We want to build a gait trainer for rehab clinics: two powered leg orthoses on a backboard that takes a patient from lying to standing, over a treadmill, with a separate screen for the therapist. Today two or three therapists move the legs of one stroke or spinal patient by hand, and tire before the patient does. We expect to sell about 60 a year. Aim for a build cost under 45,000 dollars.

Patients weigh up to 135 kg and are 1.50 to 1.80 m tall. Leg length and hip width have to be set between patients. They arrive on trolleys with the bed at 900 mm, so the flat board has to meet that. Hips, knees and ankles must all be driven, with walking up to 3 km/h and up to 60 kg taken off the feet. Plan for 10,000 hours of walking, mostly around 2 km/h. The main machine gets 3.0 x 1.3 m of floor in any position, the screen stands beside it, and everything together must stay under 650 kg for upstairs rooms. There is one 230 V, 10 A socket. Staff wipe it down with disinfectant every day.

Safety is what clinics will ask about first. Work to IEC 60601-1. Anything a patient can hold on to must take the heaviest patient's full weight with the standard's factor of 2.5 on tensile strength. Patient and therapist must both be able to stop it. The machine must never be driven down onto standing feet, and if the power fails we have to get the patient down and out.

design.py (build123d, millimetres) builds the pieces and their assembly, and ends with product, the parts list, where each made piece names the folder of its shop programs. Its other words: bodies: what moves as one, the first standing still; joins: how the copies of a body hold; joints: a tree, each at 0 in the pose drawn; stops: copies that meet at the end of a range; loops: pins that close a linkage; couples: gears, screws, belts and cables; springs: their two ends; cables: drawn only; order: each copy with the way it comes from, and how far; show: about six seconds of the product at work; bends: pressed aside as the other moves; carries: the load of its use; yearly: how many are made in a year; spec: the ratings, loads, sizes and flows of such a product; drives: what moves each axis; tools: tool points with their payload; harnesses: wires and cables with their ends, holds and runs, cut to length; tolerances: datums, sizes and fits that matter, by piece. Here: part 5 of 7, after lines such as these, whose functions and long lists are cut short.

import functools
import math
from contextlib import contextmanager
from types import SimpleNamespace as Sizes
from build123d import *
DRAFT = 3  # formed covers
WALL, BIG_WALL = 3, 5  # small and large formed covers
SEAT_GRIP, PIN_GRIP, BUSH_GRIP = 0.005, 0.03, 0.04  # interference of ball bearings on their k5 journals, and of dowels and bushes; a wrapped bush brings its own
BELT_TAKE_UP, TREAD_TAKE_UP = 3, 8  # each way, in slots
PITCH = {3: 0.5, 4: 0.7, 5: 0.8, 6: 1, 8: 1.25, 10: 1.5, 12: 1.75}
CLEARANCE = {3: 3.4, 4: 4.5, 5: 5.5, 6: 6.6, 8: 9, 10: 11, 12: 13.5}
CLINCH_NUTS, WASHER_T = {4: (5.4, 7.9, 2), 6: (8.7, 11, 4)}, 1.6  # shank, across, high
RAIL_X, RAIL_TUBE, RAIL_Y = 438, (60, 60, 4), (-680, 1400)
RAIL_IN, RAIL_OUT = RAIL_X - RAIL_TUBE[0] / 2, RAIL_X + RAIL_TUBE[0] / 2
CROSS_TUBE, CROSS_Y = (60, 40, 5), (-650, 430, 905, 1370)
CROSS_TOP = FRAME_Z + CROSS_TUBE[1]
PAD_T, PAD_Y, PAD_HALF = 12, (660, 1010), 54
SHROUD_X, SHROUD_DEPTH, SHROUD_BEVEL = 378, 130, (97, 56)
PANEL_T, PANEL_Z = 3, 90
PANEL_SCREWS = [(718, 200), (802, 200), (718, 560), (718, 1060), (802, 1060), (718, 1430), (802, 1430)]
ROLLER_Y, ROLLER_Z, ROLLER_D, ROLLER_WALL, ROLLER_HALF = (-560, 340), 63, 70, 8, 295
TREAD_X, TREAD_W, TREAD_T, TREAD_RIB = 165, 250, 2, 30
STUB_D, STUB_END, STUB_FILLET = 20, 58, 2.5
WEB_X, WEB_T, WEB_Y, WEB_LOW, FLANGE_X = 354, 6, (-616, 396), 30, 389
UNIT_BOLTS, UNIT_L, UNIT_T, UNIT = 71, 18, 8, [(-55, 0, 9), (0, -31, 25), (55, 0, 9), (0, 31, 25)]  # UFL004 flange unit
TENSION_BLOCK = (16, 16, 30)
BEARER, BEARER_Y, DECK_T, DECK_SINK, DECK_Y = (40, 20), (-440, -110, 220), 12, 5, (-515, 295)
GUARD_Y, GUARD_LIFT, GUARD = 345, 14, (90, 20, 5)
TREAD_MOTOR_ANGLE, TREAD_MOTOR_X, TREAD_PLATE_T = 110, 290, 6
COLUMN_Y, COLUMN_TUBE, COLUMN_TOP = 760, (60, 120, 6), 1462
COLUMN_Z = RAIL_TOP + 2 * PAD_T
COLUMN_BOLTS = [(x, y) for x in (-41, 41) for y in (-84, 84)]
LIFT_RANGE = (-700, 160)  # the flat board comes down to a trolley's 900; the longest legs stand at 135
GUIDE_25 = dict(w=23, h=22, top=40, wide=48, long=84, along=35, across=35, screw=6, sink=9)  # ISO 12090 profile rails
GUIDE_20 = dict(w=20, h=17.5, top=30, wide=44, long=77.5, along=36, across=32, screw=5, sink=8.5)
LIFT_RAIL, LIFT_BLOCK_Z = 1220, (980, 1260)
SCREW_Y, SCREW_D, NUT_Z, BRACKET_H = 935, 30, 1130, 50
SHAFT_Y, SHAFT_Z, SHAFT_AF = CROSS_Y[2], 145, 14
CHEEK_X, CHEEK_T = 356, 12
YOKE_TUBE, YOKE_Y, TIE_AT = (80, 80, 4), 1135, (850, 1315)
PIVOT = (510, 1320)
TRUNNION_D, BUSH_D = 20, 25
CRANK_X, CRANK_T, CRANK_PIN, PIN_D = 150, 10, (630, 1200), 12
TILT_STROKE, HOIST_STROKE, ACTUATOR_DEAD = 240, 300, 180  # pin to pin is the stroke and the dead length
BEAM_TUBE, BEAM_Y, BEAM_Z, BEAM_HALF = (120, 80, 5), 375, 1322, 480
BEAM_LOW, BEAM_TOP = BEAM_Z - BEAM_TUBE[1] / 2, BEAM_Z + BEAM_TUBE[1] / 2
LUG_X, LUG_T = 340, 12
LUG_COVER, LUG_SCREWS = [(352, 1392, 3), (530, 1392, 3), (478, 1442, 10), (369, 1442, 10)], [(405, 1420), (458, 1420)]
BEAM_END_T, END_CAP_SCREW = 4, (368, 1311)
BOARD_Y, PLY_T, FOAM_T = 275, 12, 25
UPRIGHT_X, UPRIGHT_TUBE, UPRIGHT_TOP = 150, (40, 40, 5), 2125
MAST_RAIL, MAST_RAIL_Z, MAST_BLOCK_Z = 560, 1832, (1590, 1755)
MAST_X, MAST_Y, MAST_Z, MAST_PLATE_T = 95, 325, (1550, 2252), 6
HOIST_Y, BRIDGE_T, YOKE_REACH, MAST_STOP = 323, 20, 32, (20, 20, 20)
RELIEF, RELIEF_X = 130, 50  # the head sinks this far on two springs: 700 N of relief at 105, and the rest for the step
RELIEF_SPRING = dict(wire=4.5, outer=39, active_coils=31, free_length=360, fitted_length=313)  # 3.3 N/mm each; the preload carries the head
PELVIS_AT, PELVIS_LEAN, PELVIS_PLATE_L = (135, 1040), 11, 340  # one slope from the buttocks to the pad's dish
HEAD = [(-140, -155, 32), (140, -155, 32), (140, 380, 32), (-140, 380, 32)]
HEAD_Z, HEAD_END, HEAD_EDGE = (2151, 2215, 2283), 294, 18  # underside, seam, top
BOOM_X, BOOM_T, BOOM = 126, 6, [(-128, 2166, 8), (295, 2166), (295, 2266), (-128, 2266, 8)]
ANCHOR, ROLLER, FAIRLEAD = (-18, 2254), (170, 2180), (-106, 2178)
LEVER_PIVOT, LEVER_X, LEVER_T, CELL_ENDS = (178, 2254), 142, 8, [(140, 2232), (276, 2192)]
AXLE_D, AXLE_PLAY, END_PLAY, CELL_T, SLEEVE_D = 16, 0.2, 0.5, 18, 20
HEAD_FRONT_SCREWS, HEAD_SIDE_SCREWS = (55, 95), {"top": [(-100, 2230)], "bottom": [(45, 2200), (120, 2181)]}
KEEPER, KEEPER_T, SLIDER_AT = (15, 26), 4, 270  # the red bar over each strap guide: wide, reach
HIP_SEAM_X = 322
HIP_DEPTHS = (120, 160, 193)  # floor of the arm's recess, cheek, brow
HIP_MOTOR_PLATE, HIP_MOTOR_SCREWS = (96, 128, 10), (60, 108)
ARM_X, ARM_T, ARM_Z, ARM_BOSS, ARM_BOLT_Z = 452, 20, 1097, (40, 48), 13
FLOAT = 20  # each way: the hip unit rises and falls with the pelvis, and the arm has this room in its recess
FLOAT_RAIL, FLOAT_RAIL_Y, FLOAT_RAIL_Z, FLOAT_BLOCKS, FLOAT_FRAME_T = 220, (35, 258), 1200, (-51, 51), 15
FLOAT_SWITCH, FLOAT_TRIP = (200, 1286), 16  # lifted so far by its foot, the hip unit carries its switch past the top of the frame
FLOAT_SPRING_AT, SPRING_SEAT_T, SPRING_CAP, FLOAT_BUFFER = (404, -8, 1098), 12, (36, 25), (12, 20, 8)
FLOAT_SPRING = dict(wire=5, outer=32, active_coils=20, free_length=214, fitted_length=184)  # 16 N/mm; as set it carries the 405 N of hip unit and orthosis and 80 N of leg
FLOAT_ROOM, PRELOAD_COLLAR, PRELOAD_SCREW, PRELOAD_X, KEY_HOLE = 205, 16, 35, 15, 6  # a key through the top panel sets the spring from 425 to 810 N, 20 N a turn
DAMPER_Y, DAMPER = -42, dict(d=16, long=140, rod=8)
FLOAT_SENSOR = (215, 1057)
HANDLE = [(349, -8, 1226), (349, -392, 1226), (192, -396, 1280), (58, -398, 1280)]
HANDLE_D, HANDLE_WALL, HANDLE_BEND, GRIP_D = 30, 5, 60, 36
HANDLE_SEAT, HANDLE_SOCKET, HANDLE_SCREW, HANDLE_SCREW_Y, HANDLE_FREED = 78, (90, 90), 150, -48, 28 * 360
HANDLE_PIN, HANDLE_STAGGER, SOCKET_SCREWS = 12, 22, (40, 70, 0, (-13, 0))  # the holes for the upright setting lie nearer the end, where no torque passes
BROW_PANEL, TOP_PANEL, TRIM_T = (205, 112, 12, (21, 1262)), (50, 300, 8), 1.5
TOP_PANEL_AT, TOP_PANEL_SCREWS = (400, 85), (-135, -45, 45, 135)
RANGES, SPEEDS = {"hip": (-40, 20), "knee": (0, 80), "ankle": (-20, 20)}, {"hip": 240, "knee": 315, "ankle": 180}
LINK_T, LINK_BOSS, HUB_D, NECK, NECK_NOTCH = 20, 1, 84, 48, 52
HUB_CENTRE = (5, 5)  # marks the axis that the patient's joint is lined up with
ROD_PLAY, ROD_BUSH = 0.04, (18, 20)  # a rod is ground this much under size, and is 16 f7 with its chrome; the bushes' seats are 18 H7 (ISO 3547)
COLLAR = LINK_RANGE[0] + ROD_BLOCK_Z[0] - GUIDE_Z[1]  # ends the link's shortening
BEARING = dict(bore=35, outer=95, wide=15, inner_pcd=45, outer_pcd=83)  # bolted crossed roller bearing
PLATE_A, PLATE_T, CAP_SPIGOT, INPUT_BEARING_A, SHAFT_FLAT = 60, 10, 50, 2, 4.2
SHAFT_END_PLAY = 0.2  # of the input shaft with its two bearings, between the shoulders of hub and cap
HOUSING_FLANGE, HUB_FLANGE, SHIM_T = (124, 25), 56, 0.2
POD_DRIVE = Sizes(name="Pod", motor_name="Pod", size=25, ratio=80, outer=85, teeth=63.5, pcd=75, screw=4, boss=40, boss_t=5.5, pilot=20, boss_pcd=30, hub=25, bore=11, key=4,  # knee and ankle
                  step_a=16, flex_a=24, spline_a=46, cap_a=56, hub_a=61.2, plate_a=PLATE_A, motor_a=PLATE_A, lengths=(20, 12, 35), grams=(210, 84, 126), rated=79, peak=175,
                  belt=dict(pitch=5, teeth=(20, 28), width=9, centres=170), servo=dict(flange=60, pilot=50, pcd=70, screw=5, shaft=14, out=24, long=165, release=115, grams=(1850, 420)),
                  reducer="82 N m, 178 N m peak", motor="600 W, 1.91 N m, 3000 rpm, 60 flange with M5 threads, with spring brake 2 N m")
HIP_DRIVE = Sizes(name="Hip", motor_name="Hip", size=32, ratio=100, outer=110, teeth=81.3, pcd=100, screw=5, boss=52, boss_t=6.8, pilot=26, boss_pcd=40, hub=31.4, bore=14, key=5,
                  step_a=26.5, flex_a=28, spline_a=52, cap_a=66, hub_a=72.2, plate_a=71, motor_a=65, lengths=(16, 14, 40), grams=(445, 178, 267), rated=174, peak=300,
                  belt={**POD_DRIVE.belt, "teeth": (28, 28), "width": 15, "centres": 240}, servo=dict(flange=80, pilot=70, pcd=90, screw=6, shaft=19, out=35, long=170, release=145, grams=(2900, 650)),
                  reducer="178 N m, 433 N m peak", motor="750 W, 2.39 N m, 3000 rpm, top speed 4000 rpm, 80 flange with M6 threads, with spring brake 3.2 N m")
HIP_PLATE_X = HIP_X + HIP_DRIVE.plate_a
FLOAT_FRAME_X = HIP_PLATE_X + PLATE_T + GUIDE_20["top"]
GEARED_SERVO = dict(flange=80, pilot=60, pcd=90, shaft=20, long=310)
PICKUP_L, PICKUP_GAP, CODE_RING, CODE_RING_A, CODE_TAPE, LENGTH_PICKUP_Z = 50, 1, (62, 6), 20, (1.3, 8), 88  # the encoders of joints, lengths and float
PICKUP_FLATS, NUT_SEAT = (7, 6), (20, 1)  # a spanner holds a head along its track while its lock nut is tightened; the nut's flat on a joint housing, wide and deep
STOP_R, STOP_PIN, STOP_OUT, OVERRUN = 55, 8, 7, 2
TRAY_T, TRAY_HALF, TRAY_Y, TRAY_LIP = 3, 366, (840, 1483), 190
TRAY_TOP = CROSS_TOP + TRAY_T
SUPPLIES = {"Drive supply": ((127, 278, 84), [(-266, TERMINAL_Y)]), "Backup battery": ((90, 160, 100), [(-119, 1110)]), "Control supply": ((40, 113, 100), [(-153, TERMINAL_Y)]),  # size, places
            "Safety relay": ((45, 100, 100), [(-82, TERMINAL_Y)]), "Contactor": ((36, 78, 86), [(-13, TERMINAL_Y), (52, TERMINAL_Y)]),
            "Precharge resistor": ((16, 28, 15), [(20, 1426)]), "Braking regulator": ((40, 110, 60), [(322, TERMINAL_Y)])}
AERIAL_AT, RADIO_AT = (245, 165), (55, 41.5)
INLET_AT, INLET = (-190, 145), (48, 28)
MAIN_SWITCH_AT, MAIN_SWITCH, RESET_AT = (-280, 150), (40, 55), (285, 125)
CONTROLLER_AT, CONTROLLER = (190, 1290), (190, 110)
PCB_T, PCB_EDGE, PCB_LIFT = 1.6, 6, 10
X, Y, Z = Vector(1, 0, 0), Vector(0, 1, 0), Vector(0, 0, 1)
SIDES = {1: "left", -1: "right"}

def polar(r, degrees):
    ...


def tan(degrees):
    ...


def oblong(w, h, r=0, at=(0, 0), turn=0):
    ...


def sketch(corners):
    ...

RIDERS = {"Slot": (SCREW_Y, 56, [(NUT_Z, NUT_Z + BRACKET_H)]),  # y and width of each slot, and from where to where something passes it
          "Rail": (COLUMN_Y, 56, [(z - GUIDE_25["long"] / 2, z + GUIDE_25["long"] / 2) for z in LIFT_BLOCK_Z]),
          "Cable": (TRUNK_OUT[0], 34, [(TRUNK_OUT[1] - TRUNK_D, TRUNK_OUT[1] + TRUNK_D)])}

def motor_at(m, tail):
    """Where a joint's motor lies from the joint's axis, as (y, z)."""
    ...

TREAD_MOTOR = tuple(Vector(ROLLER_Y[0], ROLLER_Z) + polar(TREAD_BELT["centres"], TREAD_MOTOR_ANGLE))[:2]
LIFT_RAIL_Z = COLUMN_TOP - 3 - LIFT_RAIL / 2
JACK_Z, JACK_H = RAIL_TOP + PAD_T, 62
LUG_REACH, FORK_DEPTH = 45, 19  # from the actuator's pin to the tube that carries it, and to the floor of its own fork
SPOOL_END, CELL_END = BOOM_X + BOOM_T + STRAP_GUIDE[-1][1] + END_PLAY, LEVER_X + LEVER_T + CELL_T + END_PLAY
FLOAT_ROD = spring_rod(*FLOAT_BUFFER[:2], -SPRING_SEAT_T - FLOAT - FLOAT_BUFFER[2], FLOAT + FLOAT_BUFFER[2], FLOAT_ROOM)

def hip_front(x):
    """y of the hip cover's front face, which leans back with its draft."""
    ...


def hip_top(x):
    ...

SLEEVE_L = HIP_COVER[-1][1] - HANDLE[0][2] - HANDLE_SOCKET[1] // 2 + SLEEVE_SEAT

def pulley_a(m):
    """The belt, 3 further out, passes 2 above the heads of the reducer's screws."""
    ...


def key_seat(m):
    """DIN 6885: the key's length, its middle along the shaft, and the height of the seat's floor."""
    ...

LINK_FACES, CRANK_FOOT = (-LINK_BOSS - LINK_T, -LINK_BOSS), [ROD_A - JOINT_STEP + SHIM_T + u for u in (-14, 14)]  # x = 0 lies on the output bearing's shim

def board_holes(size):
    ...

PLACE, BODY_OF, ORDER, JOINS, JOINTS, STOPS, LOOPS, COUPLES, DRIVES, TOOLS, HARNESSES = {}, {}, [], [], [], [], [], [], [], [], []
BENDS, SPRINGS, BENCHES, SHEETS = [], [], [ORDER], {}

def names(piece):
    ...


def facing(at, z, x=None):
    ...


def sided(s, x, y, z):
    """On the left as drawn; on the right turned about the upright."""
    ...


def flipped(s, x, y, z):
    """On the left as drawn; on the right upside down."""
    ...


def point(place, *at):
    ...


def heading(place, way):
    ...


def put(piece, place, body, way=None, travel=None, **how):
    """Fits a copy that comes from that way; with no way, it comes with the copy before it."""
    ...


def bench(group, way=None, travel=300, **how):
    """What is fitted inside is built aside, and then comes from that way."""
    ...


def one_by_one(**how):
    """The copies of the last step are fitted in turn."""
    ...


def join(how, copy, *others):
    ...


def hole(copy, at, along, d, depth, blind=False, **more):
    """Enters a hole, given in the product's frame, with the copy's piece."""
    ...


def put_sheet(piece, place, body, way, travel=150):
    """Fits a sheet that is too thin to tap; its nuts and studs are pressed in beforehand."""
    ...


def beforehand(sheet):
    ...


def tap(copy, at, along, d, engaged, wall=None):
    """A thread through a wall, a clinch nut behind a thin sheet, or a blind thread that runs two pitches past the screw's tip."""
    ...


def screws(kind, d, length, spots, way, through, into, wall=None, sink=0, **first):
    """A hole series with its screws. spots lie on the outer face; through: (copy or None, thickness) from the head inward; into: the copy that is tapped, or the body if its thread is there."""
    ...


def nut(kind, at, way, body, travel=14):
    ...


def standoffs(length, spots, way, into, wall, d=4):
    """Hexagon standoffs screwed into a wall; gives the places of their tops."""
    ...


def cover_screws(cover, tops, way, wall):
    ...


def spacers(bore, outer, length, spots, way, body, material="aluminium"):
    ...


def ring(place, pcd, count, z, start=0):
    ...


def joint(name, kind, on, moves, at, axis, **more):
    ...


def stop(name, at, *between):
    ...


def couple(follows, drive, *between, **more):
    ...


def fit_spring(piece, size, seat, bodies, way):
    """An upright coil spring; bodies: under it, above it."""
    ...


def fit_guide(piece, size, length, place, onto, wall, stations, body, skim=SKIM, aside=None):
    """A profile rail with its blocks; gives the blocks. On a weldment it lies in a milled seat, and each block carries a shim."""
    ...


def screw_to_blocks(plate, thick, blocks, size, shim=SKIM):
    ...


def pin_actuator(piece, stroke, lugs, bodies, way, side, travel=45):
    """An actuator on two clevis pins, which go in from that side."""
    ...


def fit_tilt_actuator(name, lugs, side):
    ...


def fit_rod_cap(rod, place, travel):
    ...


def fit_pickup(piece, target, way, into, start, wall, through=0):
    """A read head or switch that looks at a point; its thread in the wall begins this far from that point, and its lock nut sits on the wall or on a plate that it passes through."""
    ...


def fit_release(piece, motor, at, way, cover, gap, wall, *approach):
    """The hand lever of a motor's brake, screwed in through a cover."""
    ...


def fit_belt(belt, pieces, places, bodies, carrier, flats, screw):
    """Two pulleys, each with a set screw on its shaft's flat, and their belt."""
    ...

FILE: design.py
def build_treadmill(members):
    middle, deck_z = sum(ROLLER_Y) / 2, ROLLER_Z + ROLLER_D / 2 - 0.5
    bearer_z, lean = deck_z - DECK_T - BEARER[1] / 2, Vector(0, *tuple(polar(1, TREAD_MOTOR_ANGLE))[:2])
    pulley_x = ROLLER_HALF + 6
    wheel_places = [facing((pulley_x, *at), X, lean) for at in ((ROLLER_Y[0], ROLLER_Z), TREAD_MOTOR)]

    def fit_pulley(place, body):
        wheel = put("Treadmill pulley", place, body, X, 60)
        screws("Set", 8, 10, [point(place, 0, STUB_D / 2 + 8.5, 12.5)], heading(place, Y), [], body)
        return wheel

    with bench("treadmill", Z):
        bearers = [put("Deck bearer", Pos(0, y, bearer_z), "frame", Z) for y in BEARER_Y]
        deck = put("Deck", Pos(0, middle, deck_z), "frame", Z)
        for bearer, y in zip(bearers, BEARER_Y):
            seats = [Vector(s * (WEB_X - 40), y, deck_z - DECK_SINK) for s in SIDES]
            for seat in seats:
                hole(deck, seat + Z * DECK_SINK, -Z, CLEARANCE[6], DECK_T, counterbore=(19, DECK_SINK))
                put("End washer", Pos(seat), "frame", Z, 20)
            screws("Button", 6, 20, [seat + Z * WASHER_T for seat in seats], Z, [(None, WASHER_T + DECK_T - DECK_SINK)], bearer, BEARER[1])
        tubes, units = [], []
        for body, y in zip(("front roller", "rear roller"), ROLLER_Y):
            with bench(body, Z):
                tubes.append(put("Roller tube", facing((0, y, ROLLER_Z), X), body, Z))
                for s in SIDES:
                    join("weld", put("Roller end", facing((s * ROLLER_HALF, y, ROLLER_Z), X * s, lean), body, X * s), tubes[-1])
                if body == "front roller":
                    driven = fit_pulley(wheel_places[0], body)
                for s in SIDES:
                    place = facing((s * WEB_X, y, ROLLER_Z), X * s, Y)
                    units.append((s, y, put("Roller bearing housing", place, "frame", X * s)))
                    collar = PLACE[put("Roller bearing insert", facing(place.position, X * s, Z), body)]
                    screws("Set", 4, 8, [point(collar, STUB_D / 2 + 8, 0, -UNIT_L - 4)], Z, [], body)
            joint(body, "hinge", "frame", body, (0, y, ROLLER_Z), X)
        belts = [put("Walking belt", Pos(s * TREAD_X, middle, ROLLER_Z), "frame", in_place="wound") for s in SIDES]
        sides = {}
        for s in SIDES:
            with bench(f"{SIDES[s]} treadmill side", X * s):
                sides[s] = put("Treadmill side", sided(s, WEB_X, middle, 0), "frame", X * s)
                for y, inward in zip(ROLLER_Y, (Y, -Y)):
                    ear = Vector(s * WEB_X, y, ROLLER_Z) + inward * round(sketch(UNIT).bounding_box().max.X, 2)
                    seat = ear + inward * (TREAD_TAKE_UP + 2 + TENSION_BLOCK[1] / 2)
                    pusher = put("Tension block", sided(s, WEB_X - TENSION_BLOCK[0] / 2, seat.Y, ROLLER_Z), "frame", X * -s)
                    screws("Cap", 6, 16, [seat + Vector(s * WEB_T, 0, 9 * k) for k in SIDES], X * s, [(sides[s], WEB_T)], pusher, TENSION_BLOCK[0])
                    screws("Set", 6, 35, [ear + inward * 35 - X * s * 5.5], inward, [(None, 33 - TREAD_TAKE_UP - TENSION_BLOCK[1])], pusher, TENSION_BLOCK[1])
            for bearer, y in zip(bearers, BEARER_Y):
                screws("Cap", 6, 20, [(s * (WEB_X + WEB_T), y + v, bearer_z - 2) for v in (-11, 11)], X * s, [(sides[s], WEB_T)], bearer)
        for s, y, unit in units:
            spots = [Vector(s * (WEB_X + WEB_T), y + v * UNIT_BOLTS / 2, ROLLER_Z) for v in SIDES]
            for spot in spots:
                nut("Locking nut", spot - X * s * (WEB_T + UNIT_T), X * -s, "frame")
                one_by_one(**{"from": list(-Z), "travel": 50})
            screws("Cap", 8, 25, spots, X * s, [(sides[s], WEB_T), (unit, UNIT_T)], "frame", slot=Y * TREAD_TAKE_UP)
    x, top = FLANGE_X - 13, CROSS_TOP + WEB_T
    for s in SIDES:
        for member, y in zip(members, CROSS_Y[:2]):
            screws("Button", 5, 12, [(s * x, y, top)], Z, [(sides[s], WEB_T)], member, CROSS_TUBE[2])
    with bench("treadmill drive", Z):
        foot = put("Treadmill motor foot", Pos(TREAD_MOTOR_X + 3, CROSS_Y[0], CROSS_TOP), "frame", Z)
        plate = join("weld", put("Treadmill motor plate", Pos(TREAD_MOTOR_X, 0, 0), "frame", Z), foot)
        place = Pos(TREAD_MOTOR_X - pulley_x, 0, 0) * wheel_places[1]
        motor, shaft = put("Treadmill motor", facing(place.position, X, Y), "frame", -X), put("Treadmill motor shaft", place, "treadmill rotor")
        screws("Button", 6, 16, ring(PLACE[motor], GEARED_SERVO["pcd"], 4, TREAD_PLATE_T, 45), X, [(plate, TREAD_PLATE_T)], motor, slot=lean * BELT_TAKE_UP)
        driver = fit_pulley(wheel_places[1], "treadmill rotor")
    screws("Button", 5, 12, [(TREAD_MOTOR_X + 3 + u, CROSS_Y[0] - 8 + v, CROSS_TOP + TREAD_PLATE_T) for u, v, _ in oblong(100, 16)], Z, [(foot, TREAD_PLATE_T)], members[0], CROSS_TUBE[2])
    belt = put("Treadmill drive belt", wheel_places[0], "frame", in_place="wound")
    spacers(6.4, 12, GUARD_LIFT, [(s * x, GUARD_Y + v, top) for s in SIDES for v in (-25, 25)], Z, "frame")
    guard = put("Roller guard", Pos(0, GUARD_Y, top + GUARD_LIFT + GUARD[1] / 2), "frame", Z)
    for s in SIDES:
        screws("Cap", 6, 35, [(s * x, GUARD_Y + v, top + GUARD_LIFT + GUARD[1]) for v in (-25, 25)], Z, [(guard, GUARD[1]), (None, GUARD_LIFT)], sides[s], WEB_T, 6)
    join("glue", put("Belt divider", Pos(), "frame", Z), guard)
    joint("treadmill rotor", "hinge", "frame", "treadmill rotor", place.position, X)
    couple("treadmill rotor", "front roller", driver, driven, belt=belt)
    for belt in belts:
        couple("rear roller", "front roller", tubes[1], tubes[0], belt=belt)
    DRIVES.append({"joint": "front roller", "by": [motor, shaft], "rated": 20, "peak": 30, "speed": 1560, "brake": True})


def build_columns(seats):
    columns, blocks, brackets, jacks = {}, {}, {}, {}
    stop_z = LIFT_BLOCK_Z[0] - GUIDE_25["long"] / 2 + LIFT_RANGE[0] - 12
    for s, side in SIDES.items():
        x, screw_body = s * RAIL_X, f"{side} lift screw"
        with bench(f"{side} column", Z):
            columns[s] = column = put("Column", sided(s, RAIL_X, COLUMN_Y, (COLUMN_Z + COLUMN_TOP) / 2), "frame", Z)
            foot = join("weld", put("Column foot", Pos(x, COLUMN_Y, COLUMN_Z), "frame", -Z), column)
            cap = join("weld", put("Column cap", Pos(x, COLUMN_Y, COLUMN_TOP), "frame", Z), column)
            blocks[s] = fit_guide("Lift rail", GUIDE_25, LIFT_RAIL, facing((s * RAIL_IN, COLUMN_Y, LIFT_RAIL_Z), X * -s, Z), column, COLUMN_TUBE[2], [z - LIFT_RAIL_Z for z in LIFT_BLOCK_Z], "carriage")
            low = put("Lift stop", Pos(s * (RAIL_IN - 10), COLUMN_Y, stop_z), "frame", X * -s)
            screws("Cap", 6, 30, [(s * (RAIL_IN - 20), COLUMN_Y + v, stop_z) for v in (-22, 22)], X * -s, [(low, 20)], column, COLUMN_TUBE[2])
        screws("Cap", 10, 25, [(x + u, COLUMN_Y + v, COLUMN_Z) for u, v in COLUMN_BOLTS], Z, [(foot, PAD_T)], seats[s], PAD_T)
        for k in SIDES:  # reamed and pinned when the two rails have been set parallel
            spot = Vector(x, COLUMN_Y + k * COLUMN_BOLTS[-1][1], COLUMN_Z)
            for plate, down, d in ((foot, 0, STOP_PIN), (seats[s], PAD_T, STOP_PIN - PIN_GRIP)):
                hole(plate, spot - Z * down, -Z, d, PAD_T, ream=True)
            join("press", put("Column dowel", Pos(spot - Z * 2 * PAD_T), "frame", Z, 30), seats[s])
        with bench(f"{side} jack", Y):
            housing = put("Jack housing", Pos(x, SCREW_Y, JACK_Z), "frame", Z)
            worm, screw = put("Jack worm", Pos(x, SHAFT_Y, SHAFT_Z), "lift shaft"), put("Lift screw", Pos(x, SCREW_Y, JACK_Z), screw_body)
            nut = put("Lift nut", sided(s, RAIL_X, SCREW_Y, NUT_Z), "carriage")
            brackets[s] = put("Nut bracket", PLACE[nut], "carriage", Z, 300)
            screws("Cap", 6, 25, ring(PLACE[nut], 58, 4, -14, 45), -Z, [(nut, 14)], brackets[s])
            one_by_one()
        screws("Cap", 8, 25, [(x + u, SCREW_Y + v, JACK_Z + 12) for u, v, _ in oblong(70, 122)], Z, [(housing, 12)], seats[s], PAD_T)
        hole(cap, (x, SCREW_Y, COLUMN_TOP + 6), -Z, BUSH_D - BUSH_GRIP, 6, ream=True)
        join("press", put("Screw top bush", Pos(x, SCREW_Y, COLUMN_TOP + 6), "frame", Z), cap)
        joint(screw_body, "hinge", "frame", screw_body, (x, SCREW_Y, SHAFT_Z), Z)
        couple(screw_body, "lift", screw, nut, ratio=-60, unit=True)
        jacks[s] = worm, screw
    joint("lift", "slide", "frame", "carriage", (0, COLUMN_Y, sum(LIFT_BLOCK_Z) / 2), Z, range=LIFT_RANGE, after={"tilt": -88})  # until the tilt switch closes, the float switches stop it where the feet stand
    stop("lift", LIFT_RANGE[0], blocks[-1][0], low)
    stop("lift", LIFT_RANGE[1], blocks[-1][1], cap)
    joint("lift shaft", "hinge", "frame", "lift shaft", (0, SHAFT_Y, SHAFT_Z), X)
    couple("lift shaft", "left lift screw", *jacks[1], ratio=4, unit=True)
    return columns, blocks, brackets


def fit_board(piece, size, place, onto):
    up = heading(place, Z)
    tops = standoffs(PCB_LIFT, [point(place, u, v, -PCB_LIFT) for u, v in board_holes(size)], up, onto, TRAY_T, 3)
    board = put(piece, place, BODY_OF[onto], up)
    screws("Cap", 3, 6, [top + up * PCB_T for top in tops], up, [(board, PCB_T)], BODY_OF[onto])


def build_electrics(members, columns):
    panels = {}
    for s in SIDES:
        tops = standoffs(RAIL_IN - SHROUD_X, [(s * RAIL_IN, *spot) for spot in PANEL_SCREWS], X * -s, columns[s], COLUMN_TUBE[2])
        one_by_one()
        panels[s] = put_sheet("Column panel", Pos(s * (SHROUD_X - PANEL_T / 2), 0, 0), "frame", X * -s)
        with beforehand(panels[s]):
            for slot, (y, *_) in RIDERS.items():
                join("glue", put(f"{slot} curtain", sided(s, SHROUD_X, y, 0), "frame", X * s), panels[s])
        cover_screws(panels[s], tops, X * -s, PANEL_T)
    tray = put_sheet("Electrics tray", Pos(), "frame", Z)
    for member, y in zip(members[2:], CROSS_Y[2:]):
        screws("Button", 5, 10, [(s * (TRAY_HALF - 23), y, TRAY_TOP) for s in SIDES], Z, [(tray, TRAY_T)], member, CROSS_TUBE[2])
    for piece, ((w, long, _), places) in SUPPLIES.items():
        for x, y in places:
            unit = put(piece, Pos(x, y, TRAY_TOP), "frame", Z)
            screws("Button", 4, 10, [(x + s * (w / 2 + 8), y - long / 2, TRAY_TOP + 2) for s in SIDES], Z, [(unit, 2)], tray, TRAY_T)
    fit_panel_part("Aerial", "Socket nut", 16, tray, (AERIAL_AT[0], TRAY_Y[1] + TRAY_T / 2, AERIAL_AT[1]), Y)
    fit_panel_part("Reset button", "Button nut", 22, tray, (RESET_AT[0], TRAY_Y[1] + TRAY_T / 2, RESET_AT[1]), Y)
    spot = Vector(MAIN_SWITCH_AT[0], TRAY_Y[1] - TRAY_T / 2, MAIN_SWITCH_AT[1])
    hole(tray, spot, Y, 22.3, TRAY_T)
    put("Main switch", facing(spot, Y, -X), "frame", -Y, 35)
    put("Button nut", facing(spot + Y * TRAY_T, Y), "frame", Y, 30)
    join("snap", put("Mains inlet", Pos(INLET_AT[0], TRAY_Y[1] + TRAY_T / 2, INLET_AT[1]), "frame", Y), tray)
    fit_board("Controller board", CONTROLLER, Pos(*CONTROLLER_AT, TRAY_TOP + PCB_LIFT), tray)
    motor, output = put("Lift motor", Pos(0, SHAFT_Y, SHAFT_Z), "frame", Z), put("Lift motor output", Pos(0, SHAFT_Y, SHAFT_Z), "lift shaft")
    screws("Button", 5, 16, [(u, SHAFT_Y + v, TRAY_TOP + 8) for u, v, _ in oblong(110, 34)], Z, [(motor, 8), (tray, TRAY_T)], members[2], CROSS_TUBE[2])
    put("Cross shaft", Pos(0, SHAFT_Y, SHAFT_Z), "lift shaft", X, 1000)
    screws("Set", 5, 8, [(43, SHAFT_Y, SHAFT_Z + SHAFT_AF / 2 + 8)], Z, [], "lift shaft")
    DRIVES.append({"joint": "lift", "by": [motor, output], "rated": 6000, "peak": 10000, "speed": 15, "brake": True})
    return tray, panels


def build_carriage(blocks, brackets):
    places = {s: facing((s * CRANK_X, CRANK_PIN[0] + TILT_STROKE + ACTUATOR_DEAD, CRANK_PIN[1]), -Y, Z) for s in SIDES}
    with bench("carriage", -Y, 700):
        yoke, tie = put("Carriage yoke", Pos(0, YOKE_Y, CRANK_PIN[1]), "carriage", Z), put("Carriage tie", Pos(0, *TIE_AT), "carriage", Z)
        cheeks = {s: join("weld", put("Carriage cheek", Pos(s * (CHEEK_X + CHEEK_T / 2), 0, 0), "carriage", X * s), yoke, tie) for s in SIDES}
        lugs = {s: join("weld", put("Actuator lug", places[s], "carriage", -Y), yoke) for s in SIDES}
        for s in SIDES:
            hole(cheeks[s], (s * CHEEK_X, *PIVOT), X * s, BUSH_D - BUSH_GRIP, CHEEK_T, ream=True)
            join("press", put("Trunnion bush", facing((s * CHEEK_X, *PIVOT), X * -s), "carriage", X * -s), cheeks[s])
    for s, curtain, rail_curtain in zip(SIDES, names("Slot curtain"), names("Rail curtain")):
        screw_to_blocks(cheeks[s], CHEEK_T, blocks[s], GUIDE_25)
        screws("Cap", 8, 25, [(s * CHEEK_X, u, v) for u, v, _ in oblong(28, 30, 0, (SCREW_Y, NUT_Z + BRACKET_H / 2))], X * -s, [(cheeks[s], CHEEK_T)], brackets[s])
        BENDS.extend([[curtain, brackets[s]], *([rail_curtain, runner] for runner in blocks[s])])
    return lugs


def build_cradle(carriage_lugs):
    upright_y, back = BOARD_Y + UPRIGHT_TUBE[0] / 2, BOARD_Y + UPRIGHT_TUBE[0]
    hoist = Pos(0, HOIST_Y, BEAM_TOP + LUG_REACH)
    with bench("cradle", -Y, 400):
        beam = put("Cross beam", Pos(0, BEAM_Y, BEAM_Z), "cradle", Z)
        lugs = {s: join("weld", put("Pivot lug", Pos(s * (LUG_X + LUG_T / 2), 0, 0), "cradle", Y), beam) for s in SIDES}
        cranks = {s: join("weld", put("Tilt crank", Pos(s * CRANK_X, 0, 0), "cradle", Y), beam) for s in SIDES}
        uprights = {s: join("weld", put("Board upright", Pos(s * UPRIGHT_X, upright_y, (BEAM_LOW + UPRIGHT_TOP) / 2), "cradle", -Y), beam) for s in SIDES}
        hoist_lug = join("weld", put("Hoist foot", hoist, "cradle", Z), beam)
        for s in SIDES:
            join("weld", put("Beam end plate", Pos(s * (BEAM_HALF + BEAM_END_T / 2), BEAM_Y, BEAM_Z), "cradle", X * s), beam)
            join("weld", put("Mast stop", Pos(s * UPRIGHT_X, back + MAST_STOP[1] / 2, MAST_BLOCK_Z[0] - (GUIDE_20["long"] + MAST_STOP[2]) / 2), "cradle", Y), uprights[s])
        rest, arm = Pos(0, *PELVIS_AT) * Rot(-PELVIS_LEAN, 0, 0), join("weld", put("Pelvis arm", Pos(), "cradle", -Y), beam)
        join("weld", put("Pelvis plate", rest, "cradle", -Y), arm)
        for s in SIDES:
            cover = put("Lug cover", Pos(s * (LUG_X + LUG_T + TRIM_T / 2), 0, 0), "cradle", X * s)
            screws("Button", 4, 10, [(s * (LUG_X + LUG_T + TRIM_T), *spot) for spot in LUG_SCREWS], X * s, [(cover, TRIM_T)], lugs[s], LUG_T)
    for s in SIDES:
        hole(lugs[s], (s * LUG_X, *PIVOT), X * s, TRUNNION_D, LUG_T, ream=True)
        pin = put("Trunnion", facing((s * LUG_X, *PIVOT), X * s, Y), "cradle", X * -s, 40)
        screws("Cap", 6, 16, ring(PLACE[pin], 40, 3, -6), X * -s, [(pin, 6)], lugs[s], LUG_T)
    joint("tilt", "hinge", "carriage", "cradle", (0, *PIVOT), X, range=[-89.8, 0])
    for s, side in SIDES.items():
        case, rod = fit_tilt_actuator(f"{side} tilt", (carriage_lugs[s], cranks[s]), X * s)
    DRIVES.append({"joint": "tilt", "by": [case, rod], "rated": 2400, "peak": 2400, "speed": 2, "brake": True})  # both actuators give this on the cranks' shortest lever, where the heaviest patient asks 1450; one is named
    blocks = [runner for s in SIDES for runner in fit_guide("Mast rail", GUIDE_20, MAST_RAIL, facing((s * UPRIGHT_X, back, MAST_RAIL_Z), Y, Z), uprights[s], UPRIGHT_TUBE[2], [z - MAST_RAIL_Z for z in MAST_BLOCK_Z], "head")]
    return beam, uprights, hoist_lug, blocks


def fit_relief(bridge, eye):
    """The hoist lifts the head through a yoke and two springs: its height sets the weight relief, and the harness gives with each step."""
    seats, collars, caps = [Vector(s * RELIEF_X, MAST_Y, MAST_Z[1] - RELIEF_SPRING["fitted_length"]) for s in SIDES], [], []
    rods = [put("Relief rod", Pos(seat), "head", -Z, 40) for seat in seats]
    for seat, rod in zip(seats, rods):
        screws("Button", 8, 35, [(seat.X, seat.Y, MAST_Z[1] + BRIDGE_T)], Z, [(bridge, BRIDGE_T)], rod)
        collars.append(join("press", put("Rod collar", Pos(seat + Z * (RELIEF + COLLAR)), "head", -Z, RELIEF + 40), rod))
        spring = fit_spring("Relief spring", RELIEF_SPRING, seat, ("hoist rod", "head"), -Z)
    with bench("hoist yoke", -Z, 30):
        yoke = put("Hoist yoke", Pos(0, MAST_Y, eye.Z + YOKE_REACH), "hoist rod", Z)
        lug = join("weld", put("Hoist lug", Pos(eye) * Rot(0, 180, 0), "hoist rod", -Z), yoke)
        for seat in seats:
            hole(yoke, seat, -Z, ROD_BUSH[0], BRIDGE_T, ream=True)
            join("press", put("Rod bush", Pos(seat - Z * BRIDGE_T), "hoist rod", Z, 25), yoke)
    for seat, rod in zip(seats, rods):
        caps.append(fit_rod_cap(rod, Pos(seat - Z * BRIDGE_T), 30))
    joint("relief", "slide", "hoist rod", "head", (0, MAST_Y, seats[0].Z), Z, range=[-RELIEF, 0], after={"hoist": RELIEF})
    stop("relief", 0, yoke, caps[0])
    stop("relief", -RELIEF, yoke, collars[0])
    return lug


def build_head(hoist_lug, blocks):
    eye = point(PLACE[hoist_lug], 0, 0, HOIST_STROKE + ACTUATOR_DEAD)
    front_y, boom_out = BOOM[0][0] - 3, BOOM_X + BOOM_T
    with bench("mast", Z, 800):
        plate = put("Mast plate", Pos(0, MAST_Y + UPRIGHT_TUBE[0] / 2, sum(MAST_BLOCK_Z) / 2), "head", Y)
        tubes = [join("weld", put("Mast tube", Pos(s * MAST_X, MAST_Y, sum(MAST_Z) / 2), "head", -Y), plate) for s in SIDES]
        bridge = join("weld", put("Mast bridge", Pos(0, MAST_Y, MAST_Z[1]), "head", Z), *tubes)
        back = join("weld", put("Head back plate", Pos(0, BOOM[1][0], (HEAD_Z[0] + HEAD_Z[2]) / 2), "head", -Y), *tubes)
        booms = {s: join("weld", put("Boom plate", Pos(s * (BOOM_X + BOOM_T / 2), 0, 0), "head", -Y), back) for s in SIDES}
        front = join("weld", put("Head front plate", Pos(0, front_y, (BOOM[1][1] + BOOM[2][1]) / 2), "head", -Y), *booms.values())
        lug, holds = fit_relief(bridge, eye), mast_clips()
    screw_to_blocks(plate, MAST_PLATE_T, blocks, GUIDE_20)
    case, rod = pin_actuator("Hoist actuator", HOIST_STROKE, (hoist_lug, lug), ("cradle", "hoist rod"), X, -Y)
    joint("hoist", "slide", "cradle", "hoist rod", point(PLACE[case], 0, 0, 200), Z, range=[0, HOIST_STROKE])
    for end in (0, HOIST_STROKE):
        stop("hoist", end, rod, case)
    DRIVES.append({"joint": "hoist", "by": [case, rod], "rated": 6800, "peak": 6800, "speed": 18, "brake": True})
    tops = standoffs(20, [(s * x, front_y, HEAD_Z[1] + 9) for s in SIDES for x in HEAD_FRONT_SCREWS], -Y, front, BOOM_T)
    gaps = {half: [(y, z, HEAD[1][0] - WALL - boom_out - math.ceil(2 * abs(z - HEAD_Z[1]) * tan(DRAFT)) / 2) for y, z in spots] for half, spots in HEAD_SIDE_SCREWS.items()}
    for s in SIDES:
        for y, z, gap in sum(gaps.values(), []):
            spacers(4.3, 8, gap, [(s * boom_out, y, z)], X * s, "head", "nylon")
    covers = {half: put(f"Head {half} cover", Pos(), "head", -Y, 480) for half in gaps}
    cover_screws(covers["top"], tops, -Y, front_y - 20 - HEAD[0][1] - 5 * tan(DRAFT))
    for s in SIDES:
        for half, spots in gaps.items():
            for y, z, gap in spots:
                face = HEAD[1][0] - (abs(z - HEAD_Z[1]) - 6) * tan(DRAFT)
                screws("Button", 4, 12, [(s * face, y, z)], X * s, [(covers[half], face - boom_out - gap), (None, gap)], booms[s], BOOM_T)
    fit_strap_gear(booms, covers.values())
    return holds

def fit_strap_gear(booms, covers):
    # Four axles pass through both booms. Guides and spools roll and the levers rock, though all are listed with the head
    boom_out, face, axles = BOOM_X + BOOM_T, LEVER_X + LEVER_T, {}
    for spot, piece, end in ((ANCHOR, "Strap axle", SPOOL_END), (FAIRLEAD, "Strap axle", SPOOL_END), (LEVER_PIVOT, "Lever axle", CELL_END), (CELL_ENDS[1], "Lever axle", CELL_END)):
        hole(booms[1], (boom_out, *spot), -X, AXLE_D + AXLE_PLAY, BOOM_T, ream=True)
        axles[spot] = put(piece, facing((0, *spot), X), "head", X, 2 * end), end
    for s in SIDES:
        out, pins = X * s, dict(axles)
        for spot in (ANCHOR, FAIRLEAD):
            put("Strap guide", facing((s * boom_out, *spot), out), "head", out)
        for cover, spot, end in zip(covers, (LEVER_PIVOT, CELL_ENDS[1]), (LEVER_X, face)):
            hole(cover, (s * HEAD[1][0], *spot), -out, SLEEVE_D + 2, 7)
            spacers(AXLE_D + AXLE_PLAY, SLEEVE_D, end - boom_out, [(s * boom_out, *spot)], out, "head")
        with bench(f"{SIDES[s]} lever", out):
            lever = put("Sensing lever", Pos(s * (LEVER_X + LEVER_T / 2), 0, 0), "head", out)
            for spot in (LEVER_PIVOT, ROLLER, CELL_ENDS[0]):
                hole(lever, (s * face, *spot), -out, AXLE_D + 0.1, LEVER_T, ream=True)
            for spot, piece, end in ((ROLLER, "Spool stud", SPOOL_END), (CELL_ENDS[0], "Cell stud", CELL_END)):
                pins[spot] = join("weld", put(piece, facing((s * LEVER_X, *spot), out), "head", out), lever), end
        spacers(AXLE_D + AXLE_PLAY, SLEEVE_D, CELL_T, [(s * face, *LEVER_PIVOT)], out, "head")
        put("Load cell", facing((s * face, *CELL_ENDS[0]), out, Vector(0, *CELL_ENDS[1]) - Vector(0, *CELL_ENDS[0])), "head", out)
        put("Strap spool", facing((s * face, *ROLLER), out), "head", out)
        for spot, (pin, end) in pins.items():
            if spot in (ANCHOR, FAIRLEAD):
                keeper = put("Strap keeper", facing((s * end, *spot), out.cross(Z if spot == ANCHOR else -Y), out), "head", out, 60)
                screws("Button", 6, 12, [(s * (end + KEEPER_T), *spot)], out, [(keeper, KEEPER_T)], pin)
            else:
                put("End washer", facing((s * end, *spot), out), "head", out, 20)
                screws("Button", 6, 10, [(s * (end + WASHER_T), *spot)], out, [(None, WASHER_T)], pin)


def fit_joint_motor(m, place, plate, rotor_body):
    """The motor moves in slots to tighten its belt: the pod's in the pod plate, the hip's with a plate of its own."""
    out, body, thick, slot = heading(place, Z), BODY_OF[plate], m.plate_a - m.motor_a, heading(place, X) * BELT_TAKE_UP

    def screw_on(mount, thick, **more):
        pair = put(f"{m.motor_name} motor", place, body, -out), put(f"{m.motor_name} motor rotor", place, rotor_body)
        screws("Button", m.servo["screw"], thick + 10, ring(place, m.servo["pcd"], 4, thick, 45), out, [(mount, thick)], pair[0], 11, **more)
        return pair

    if not thick:
        return screw_on(plate, PLATE_T, slot=slot)
    with bench(rotor_body, -out, 45):
        mount = put("Hip motor plate", place, body, out)
        pair = screw_on(mount, thick)
    screws("Cap", 6, 16, [point(place, u, v, 0) for u, v, _ in oblong(*HIP_MOTOR_SCREWS)], -out, [(mount, thick)], plate, PLATE_T, slot=slot)
    return pair


def press_bearing(piece, place, shaft, seat_body, way):
    """A ball bearing is pressed up to its shoulder by its inner ring, with the shaft's other end on the anvil."""
    join("press", put(f"{piece} inner ring", place, BODY_OF[shaft], way, 60), shaft)
    put(f"{piece} outer ring", place, seat_body)


def build_joint(s, kind, x, z, m, tail, carrier, link):
    """One joint module on its plate; gives the plate, the motor, and the stack that takes the link."""
    name, out = f"{SIDES[s]} {kind}", X * s
    shaft_body, rotor_body = f"{name} input", f"{name} rotor"
    axis, slope = facing((s * x, 0, z), out, Z), Vector(0, *motor_at(m, tail))
    drive = facing(axis.position, out, slope)
    housing = put(f"{m.name} joint housing", axis, carrier, out)
    outer, inner = put("Output bearing outer ring", axis, carrier, -out), put("Output bearing inner ring", axis, link)
    screws("Cap", 4, m.lengths[0], ring(axis, BEARING["outer_pcd"], 8, 0, 22.5), -out, [(outer, BEARING["wide"])], housing, sink=4.4)
    blind = m.outer / 2 > STOP_R - STOP_PIN
    for end, way in zip(RANGES[kind], (-1, 1)):
        spot = axis.position + Vector(0, *tuple(polar(STOP_R, end - 90 + way * (OVERRUN + round(math.degrees(math.asin((NECK + STOP_PIN) / 2 / STOP_R))))))[:2])
        hole(housing, spot, out, STOP_PIN - PIN_GRIP, HOUSING_FLANGE[1] + blind, blind, ream=True)
        join("press", put("Stop pin", facing(spot - out * STOP_OUT, out), carrier, -out), housing)
    inner_shim = put("Link shim", axis * Pos(0, 0, BEARING["wide"]), link, out)
    hub = put(f"{m.name} output hub", axis, link, out)
    join("glue", put("Code ring", axis * Pos(0, 0, CODE_RING_A - CODE_RING[1] / 2), link, out), hub)
    fit_pickup("Encoder head", point(axis, CODE_RING[0] / 2, 0, CODE_RING_A), Z, housing, (HOUSING_FLANGE[0] - CODE_RING[0]) / 2 - NUT_SEAT[1], 28)
    outer_shim = put("Link shim", axis * Pos(0, 0, -SHIM_T), link, -out)
    shim = put(f"{m.name} flexspline shim", axis * Pos(0, 0, m.flex_a - SHIM_T), link, out)
    flexspline = put(f"{m.name} flexspline", axis, link, out)
    screws("Cap", m.screw, m.lengths[1], ring(axis, m.boss_pcd, 8, m.flex_a + m.boss_t), out, [(flexspline, m.boss_t), (shim, SHIM_T)], hub)
    spline = put(f"{m.name} circular spline", axis, carrier, out)
    with bench(shaft_body, out, 100):
        shaft, (_, key_a, floor) = put(f"{m.name} input shaft", drive, shaft_body, out), key_seat(m)
        press_bearing("Pilot bearing", drive * Pos(0, 0, m.flex_a + SHAFT_END_PLAY), shaft, link, -out)
        put(f"{m.name} key", drive * Pos(0, floor, key_a), shaft_body, heading(drive, Y), 10)
        wave = join("glue", put(f"{m.name} wave generator", drive, shaft_body, out), shaft)  # retaining compound holds it to its shoulder
        screws("Set", 4, 8, [point(drive, m.bore / 2 + 8, 0, (m.cap_a + m.hub_a) / 2)], heading(drive, X), [], shaft_body)
        press_bearing("Input bearing", axis * Pos(0, 0, m.plate_a + INPUT_BEARING_A), shaft, carrier, out)
    cap = put(f"{m.name} input cap", axis, carrier, out, 60)
    plate = put(f"{m.name} plate", Pos(s * (x + m.plate_a + PLATE_T / 2), 0, 0 if kind == "hip" else z), carrier, out)
    screws("Cap", m.screw, m.lengths[2], ring(axis, m.pcd, 12, m.plate_a + PLATE_T), out, [(plate, PLATE_T), (cap, m.plate_a - m.cap_a), (spline, m.cap_a - m.spline_a)], housing)
    flange = drive * Pos(m.belt["centres"], 0, m.motor_a)
    motor, rotor = fit_joint_motor(m, flange, plate, rotor_body)
    places = [drive * Pos(u, 0, pulley_a(m)) for u in (0, m.belt["centres"])]
    pieces = [f"{m.name} {part}" for part in ("input pulley", "motor pulley", "belt")]
    driven, driver, belt = fit_belt(m.belt, pieces, places, (shaft_body, rotor_body), carrier, (SHAFT_FLAT, m.servo["shaft"] / 2 - 1), m.screw)
    joint(name, "hinge", carrier, link, point(axis, 0, 0, BEARING["wide"] / 2), X, range=RANGES[kind], after={"lift": LIFT_RANGE[1]})  # the feet are lifted clear; the pins stand OVERRUN beyond the range
    joint(shaft_body, "hinge", carrier, shaft_body, point(axis, 0, 0, m.plate_a), X)
    joint(rotor_body, "hinge", carrier, rotor_body, flange.position, X)
    couple(shaft_body, name, wave, flexspline, ratio=-m.ratio, unit=True)
    couple(rotor_body, shaft_body, driver, driven, belt=belt)
    DRIVES.append({"joint": name, "by": [motor, rotor], "rated": m.rated, "peak": m.peak, "speed": SPEEDS[kind], "brake": True})  # the peak is the drive's current limit
    return plate, motor, (m, outer_shim, inner, inner_shim, hub)


def fit_motor_cap(m, motor):
    """It is screwed to the threads of the motor's rear cover; the ankle's short motor takes two standoffs"""
    short, inward = max(POD_DRIVE.servo["long"] - m.servo["long"], 0), -heading(PLACE[motor], Z)
    place = PLACE[motor] * Pos(0, 0, -m.servo["long"] - short)
    spots = [point(place, 20 * k, 20 * k, -2.5) for k in SIDES]
    if short:
        standoffs(short, [spot - inward * (short + 2.5) for spot in spots], inward, motor, None)
    cap = put(f"{m.name} motor cap", place, BODY_OF[motor], inward, 115)
    screws("Button", 4, 10, spots, inward, [(cap, 2.5)], BODY_OF[motor] if short else motor)
    fit_release("Brake release", motor, point(PLACE[motor], m.servo["flange"] / 2, 0, -m.servo["release"]), heading(place, X), cap, 6.5, 2.5, *((inward * 50, -Y * 900) if m is HIP_DRIVE else ()))


def screw_link(link, output):
    m, outer_shim, inner, inner_shim, hub = output
    hole(link, point(PLACE[link], LINK_FACES[0], 0, 0), heading(PLACE[link], X), *HUB_CENTRE, True)
    stack = [(link, LINK_T), (outer_shim, SHIM_T), (inner, BEARING["wide"]), (inner_shim, SHIM_T)]
    screws("Cap", 4, 40, ring(PLACE[hub], BEARING["inner_pcd"], 8, -LINK_T - SHIM_T, 22.5), -heading(PLACE[hub], Z), stack, hub, m.flex_a - 1 - BEARING["wide"] - SHIM_T, 2)


def fit_panel_part(piece, nut, d, cover, at, out):
    hole(cover, at, -out, d + 0.3, WALL)
    copy = put(piece, facing(at, out), BODY_OF[cover], out, 50)
    put(nut, facing(Vector(at) - out * WALL, -out), BODY_OF[cover], -out, 42 if d > 20 else 14)
    return copy


def fit_handle(s, socket, sleeve, cover):
    """With its thumb screw drawn up, a handle pulls out to let the patient in; between narrow hips it goes back turned upright."""
    hand, body, unit, out, (x, y, z) = SIDES[s].capitalize(), f"{SIDES[s]} handle", BODY_OF[socket], X * s, HANDLE[0]
    cross, head = Vector(s * x, HANDLE_SCREW_Y, z), point(PLACE[sleeve], 0, 0, SLEEVE_L)
    before, tip = (Vector(s * u, v, w) for u, v, w in HANDLE[-2:])
    hole(socket, (s * x, y - HANDLE_SEAT, z), Y, HANDLE_D + 0.25, HANDLE_SEAT, True)
    tap(socket, cross - Z * HANDLE_SOCKET[1] / 2, Z, HANDLE_PIN, 0, HANDLE_SOCKET[1] / 2 - 12)
    hole(cover, (s * x, hip_front(x) - 1, z), Y, HANDLE_D + 2, WALL + 2)
    hole(cover, head, -Z, HANDLE_PIN + 8, 2 * WALL)
    with bench(body, -Y):
        handle = put(f"{hand} handle", Pos(), body, -Y)
        join("glue", put(f"{hand} grip", Pos(), body, in_place="threaded"), handle)
        join("glue", put("Handle plug", facing(tip, tip - before), body, (tip - before).normalized(), 15), handle)
    for axis, back in ((Z, 0), (out, HANDLE_STAGGER)):
        for way in (axis, -axis):
            hole(handle, cross + Y * back - way * HANDLE_D / 2, way, HANDLE_PIN + 0.2, HANDLE_WALL + 2)
    knob = put("Handle screw", Pos(head), f"{body} screw", Z, HANDLE_SCREW + 2)
    joint(f"{body} screw", "screw", unit, f"{body} screw", cross - Z * 20, Z, pitch=PITCH[HANDLE_PIN], range=[0, HANDLE_FREED])  # 28 turns, then a straight pull
    stop(f"{body} screw", 0, knob, sleeve)
    joint(body, "slide", unit, body, cross, -Y, range=[0, HANDLE_SEAT + 30], holds_by=[knob, handle], comes_out=True, after={f"{body} screw": HANDLE_FREED})
    stop(body, 0, handle, socket)


def fit_float(s, plate, arm_body):
    """The hip plate slides up and down on a frame that the arm holds, on a damped spring that is set to the patient; gives the frame's bosses."""
    name, body, out, face = f"{SIDES[s]} float", BODY_OF[plate], X * s, HIP_PLATE_X + PLATE_T
    blocks = [runner for y in FLOAT_RAIL_Y for runner in fit_guide("Float rail", GUIDE_20, FLOAT_RAIL, facing((s * face, y, FLOAT_RAIL_Z), out, Z), plate, PLATE_T, FLOAT_BLOCKS, arm_body, 0, [FLOAT_RAIL - 25] * len(FLOAT_BLOCKS))]
    seat = Vector(s * FLOAT_SPRING_AT[0], *FLOAT_SPRING_AT[1:])
    top, end, foot = seat + Z * FLOAT_ROOM, seat + Z * FLOAT_ROD[0][1], Vector(seat.X, DAMPER_Y, seat.Z)
    with bench(name, out, 60):
        frame = put("Float frame", Pos(s * (FLOAT_FRAME_X + FLOAT_FRAME_T / 2), 0, 0), arm_body, out)
        bosses = [join("weld", put("Arm boss", sided(s, ARM_X, y, ARM_Z), arm_body, out), frame) for y in FLOAT_RAIL_Y]
        ledge = join("weld", put("Spring seat", flipped(s, *FLOAT_SPRING_AT[:2], seat.Z - SPRING_SEAT_T / 2), arm_body, -Y), frame)
        hole(ledge, seat, -Z, FLOAT_BUFFER[0] + 1.5, SPRING_SEAT_T)
        tape = join("glue", put("Float tape", sided(s, FLOAT_FRAME_X, *FLOAT_SENSOR), arm_body, -out), frame)
        fit_spring("Float spring", FLOAT_SPRING, seat, (arm_body, body), Z)
        with bench(f"{name} rod", Z):
            rod, cap = put("Float rod", Pos(seat), body, Z), put("Spring cap", flipped(s, *FLOAT_SPRING_AT[:2], top.Z + SPRING_CAP[1] / 2), body, Z)
            screws("Button", 6, 40, [top + Z * SPRING_CAP[1]], Z, [(cap, SPRING_CAP[1])], rod)
            collar = put("Preload collar", flipped(s, *FLOAT_SPRING_AT[:2], seat.Z + FLOAT_SPRING["fitted_length"] + PRELOAD_COLLAR / 2), body, -Z, FLOAT_ROOM + 45)
            hole(collar, seat + Z * FLOAT_SPRING["fitted_length"], Z, FLOAT_BUFFER[1] + 0.25, PRELOAD_COLLAR)
            put("Preload screw, locking patch", Pos(PLACE[collar].position + (s * PRELOAD_X, 0, PRELOAD_COLLAR / 2 + PRELOAD_SCREW)), body, Z, PRELOAD_SCREW)
            put("Float damper", Pos(foot), body, -Z, 20)
            put("Float damper rod", Pos(foot), arm_body)
            for spot in (top + out * PRELOAD_X, foot + Z * FLOAT_ROOM):
                tap(cap, spot, Z, 8, 0, SPRING_CAP[1])
            buffers = [join("press", put("Float buffer", Pos(seat + Z * FLOAT), body, -Z), rod)]
        hole(ledge, foot, -Z, CLEARANCE[8], SPRING_SEAT_T)
        nut("Locking nut", foot - Z * SPRING_SEAT_T, -Z, arm_body)
        buffers.append(join("press", put("Float buffer", Pos(end), body, -Z, 20), rod))
        put("End washer", facing(end, -Z), body, -Z, 20)
        screws("Button", 6, 16, [end - Z * WASHER_T], -Z, [(None, WASHER_T)], rod)
    screw_to_blocks(frame, FLOAT_FRAME_T, blocks, GUIDE_20, 0)
    screws("Cap", 6, 20, [(s * HIP_PLATE_X, top.Y + 11 * k, top.Z + SPRING_CAP[1] / 2) for k in SIDES], -out, [(plate, PLATE_T)], cap)
    fit_pickup("Encoder head", point(PLACE[tape], -CODE_TAPE[0], 0, 0), -out, plate, FLOAT_FRAME_X - CODE_TAPE[0] - HIP_PLATE_X, PLATE_T)
    fit_pickup("Limit switch", Vector(s * FLOAT_FRAME_X, *FLOAT_SWITCH), -out, plate, FLOAT_FRAME_X - HIP_PLATE_X, PLATE_T)
    joint(name, "slide", arm_body, body, (s * (face + 12), sum(FLOAT_RAIL_Y) / 2, FLOAT_RAIL_Z), Z, range=[-FLOAT, FLOAT], after={"lift": LIFT_RANGE[1]})
    for way, buffer in zip((-1, 1), buffers):
        stop(name, way * FLOAT, buffer, ledge)
    return bosses


def fit_hip_trim(s, cover, forward, upward):
    body, (x, _, z) = BODY_OF[cover], HANDLE[0]
    join("glue", put("Handle boss", facing((s * x, hip_front(x), z), forward), body, forward), cover)
    join("glue", put("Brow panel", Pos(s * (HIP_SEAM_X + HIP_DEPTHS[2] + TRIM_T / 2), 0, 0), body, X * s), cover)
    place = facing((s * TOP_PANEL_AT[0], TOP_PANEL_AT[1], hip_top(TOP_PANEL_AT[0])), upward, Y.cross(upward))
    panel = put("Hip top panel", place if s > 0 else place * Pos(0, 0, TRIM_T) * Rot(0, 180, 0), body, upward)
    spots, key_x = [point(place, 0, v, TRIM_T) for v in TOP_PANEL_SCREWS], FLOAT_SPRING_AT[0] + PRELOAD_X
    for wall, way, thick in ((panel, upward, TRIM_T), (cover, -upward, WALL)):
        hole(wall, (s * key_x, FLOAT_SPRING_AT[1], hip_top(key_x)), way, KEY_HOLE, thick)
    screws("Button", 4, 10, spots, upward, [(panel, TRIM_T), (cover, WALL)], body)
    for spot in spots:
        nut("Nut", spot - upward * (TRIM_T + WALL), -upward, body)
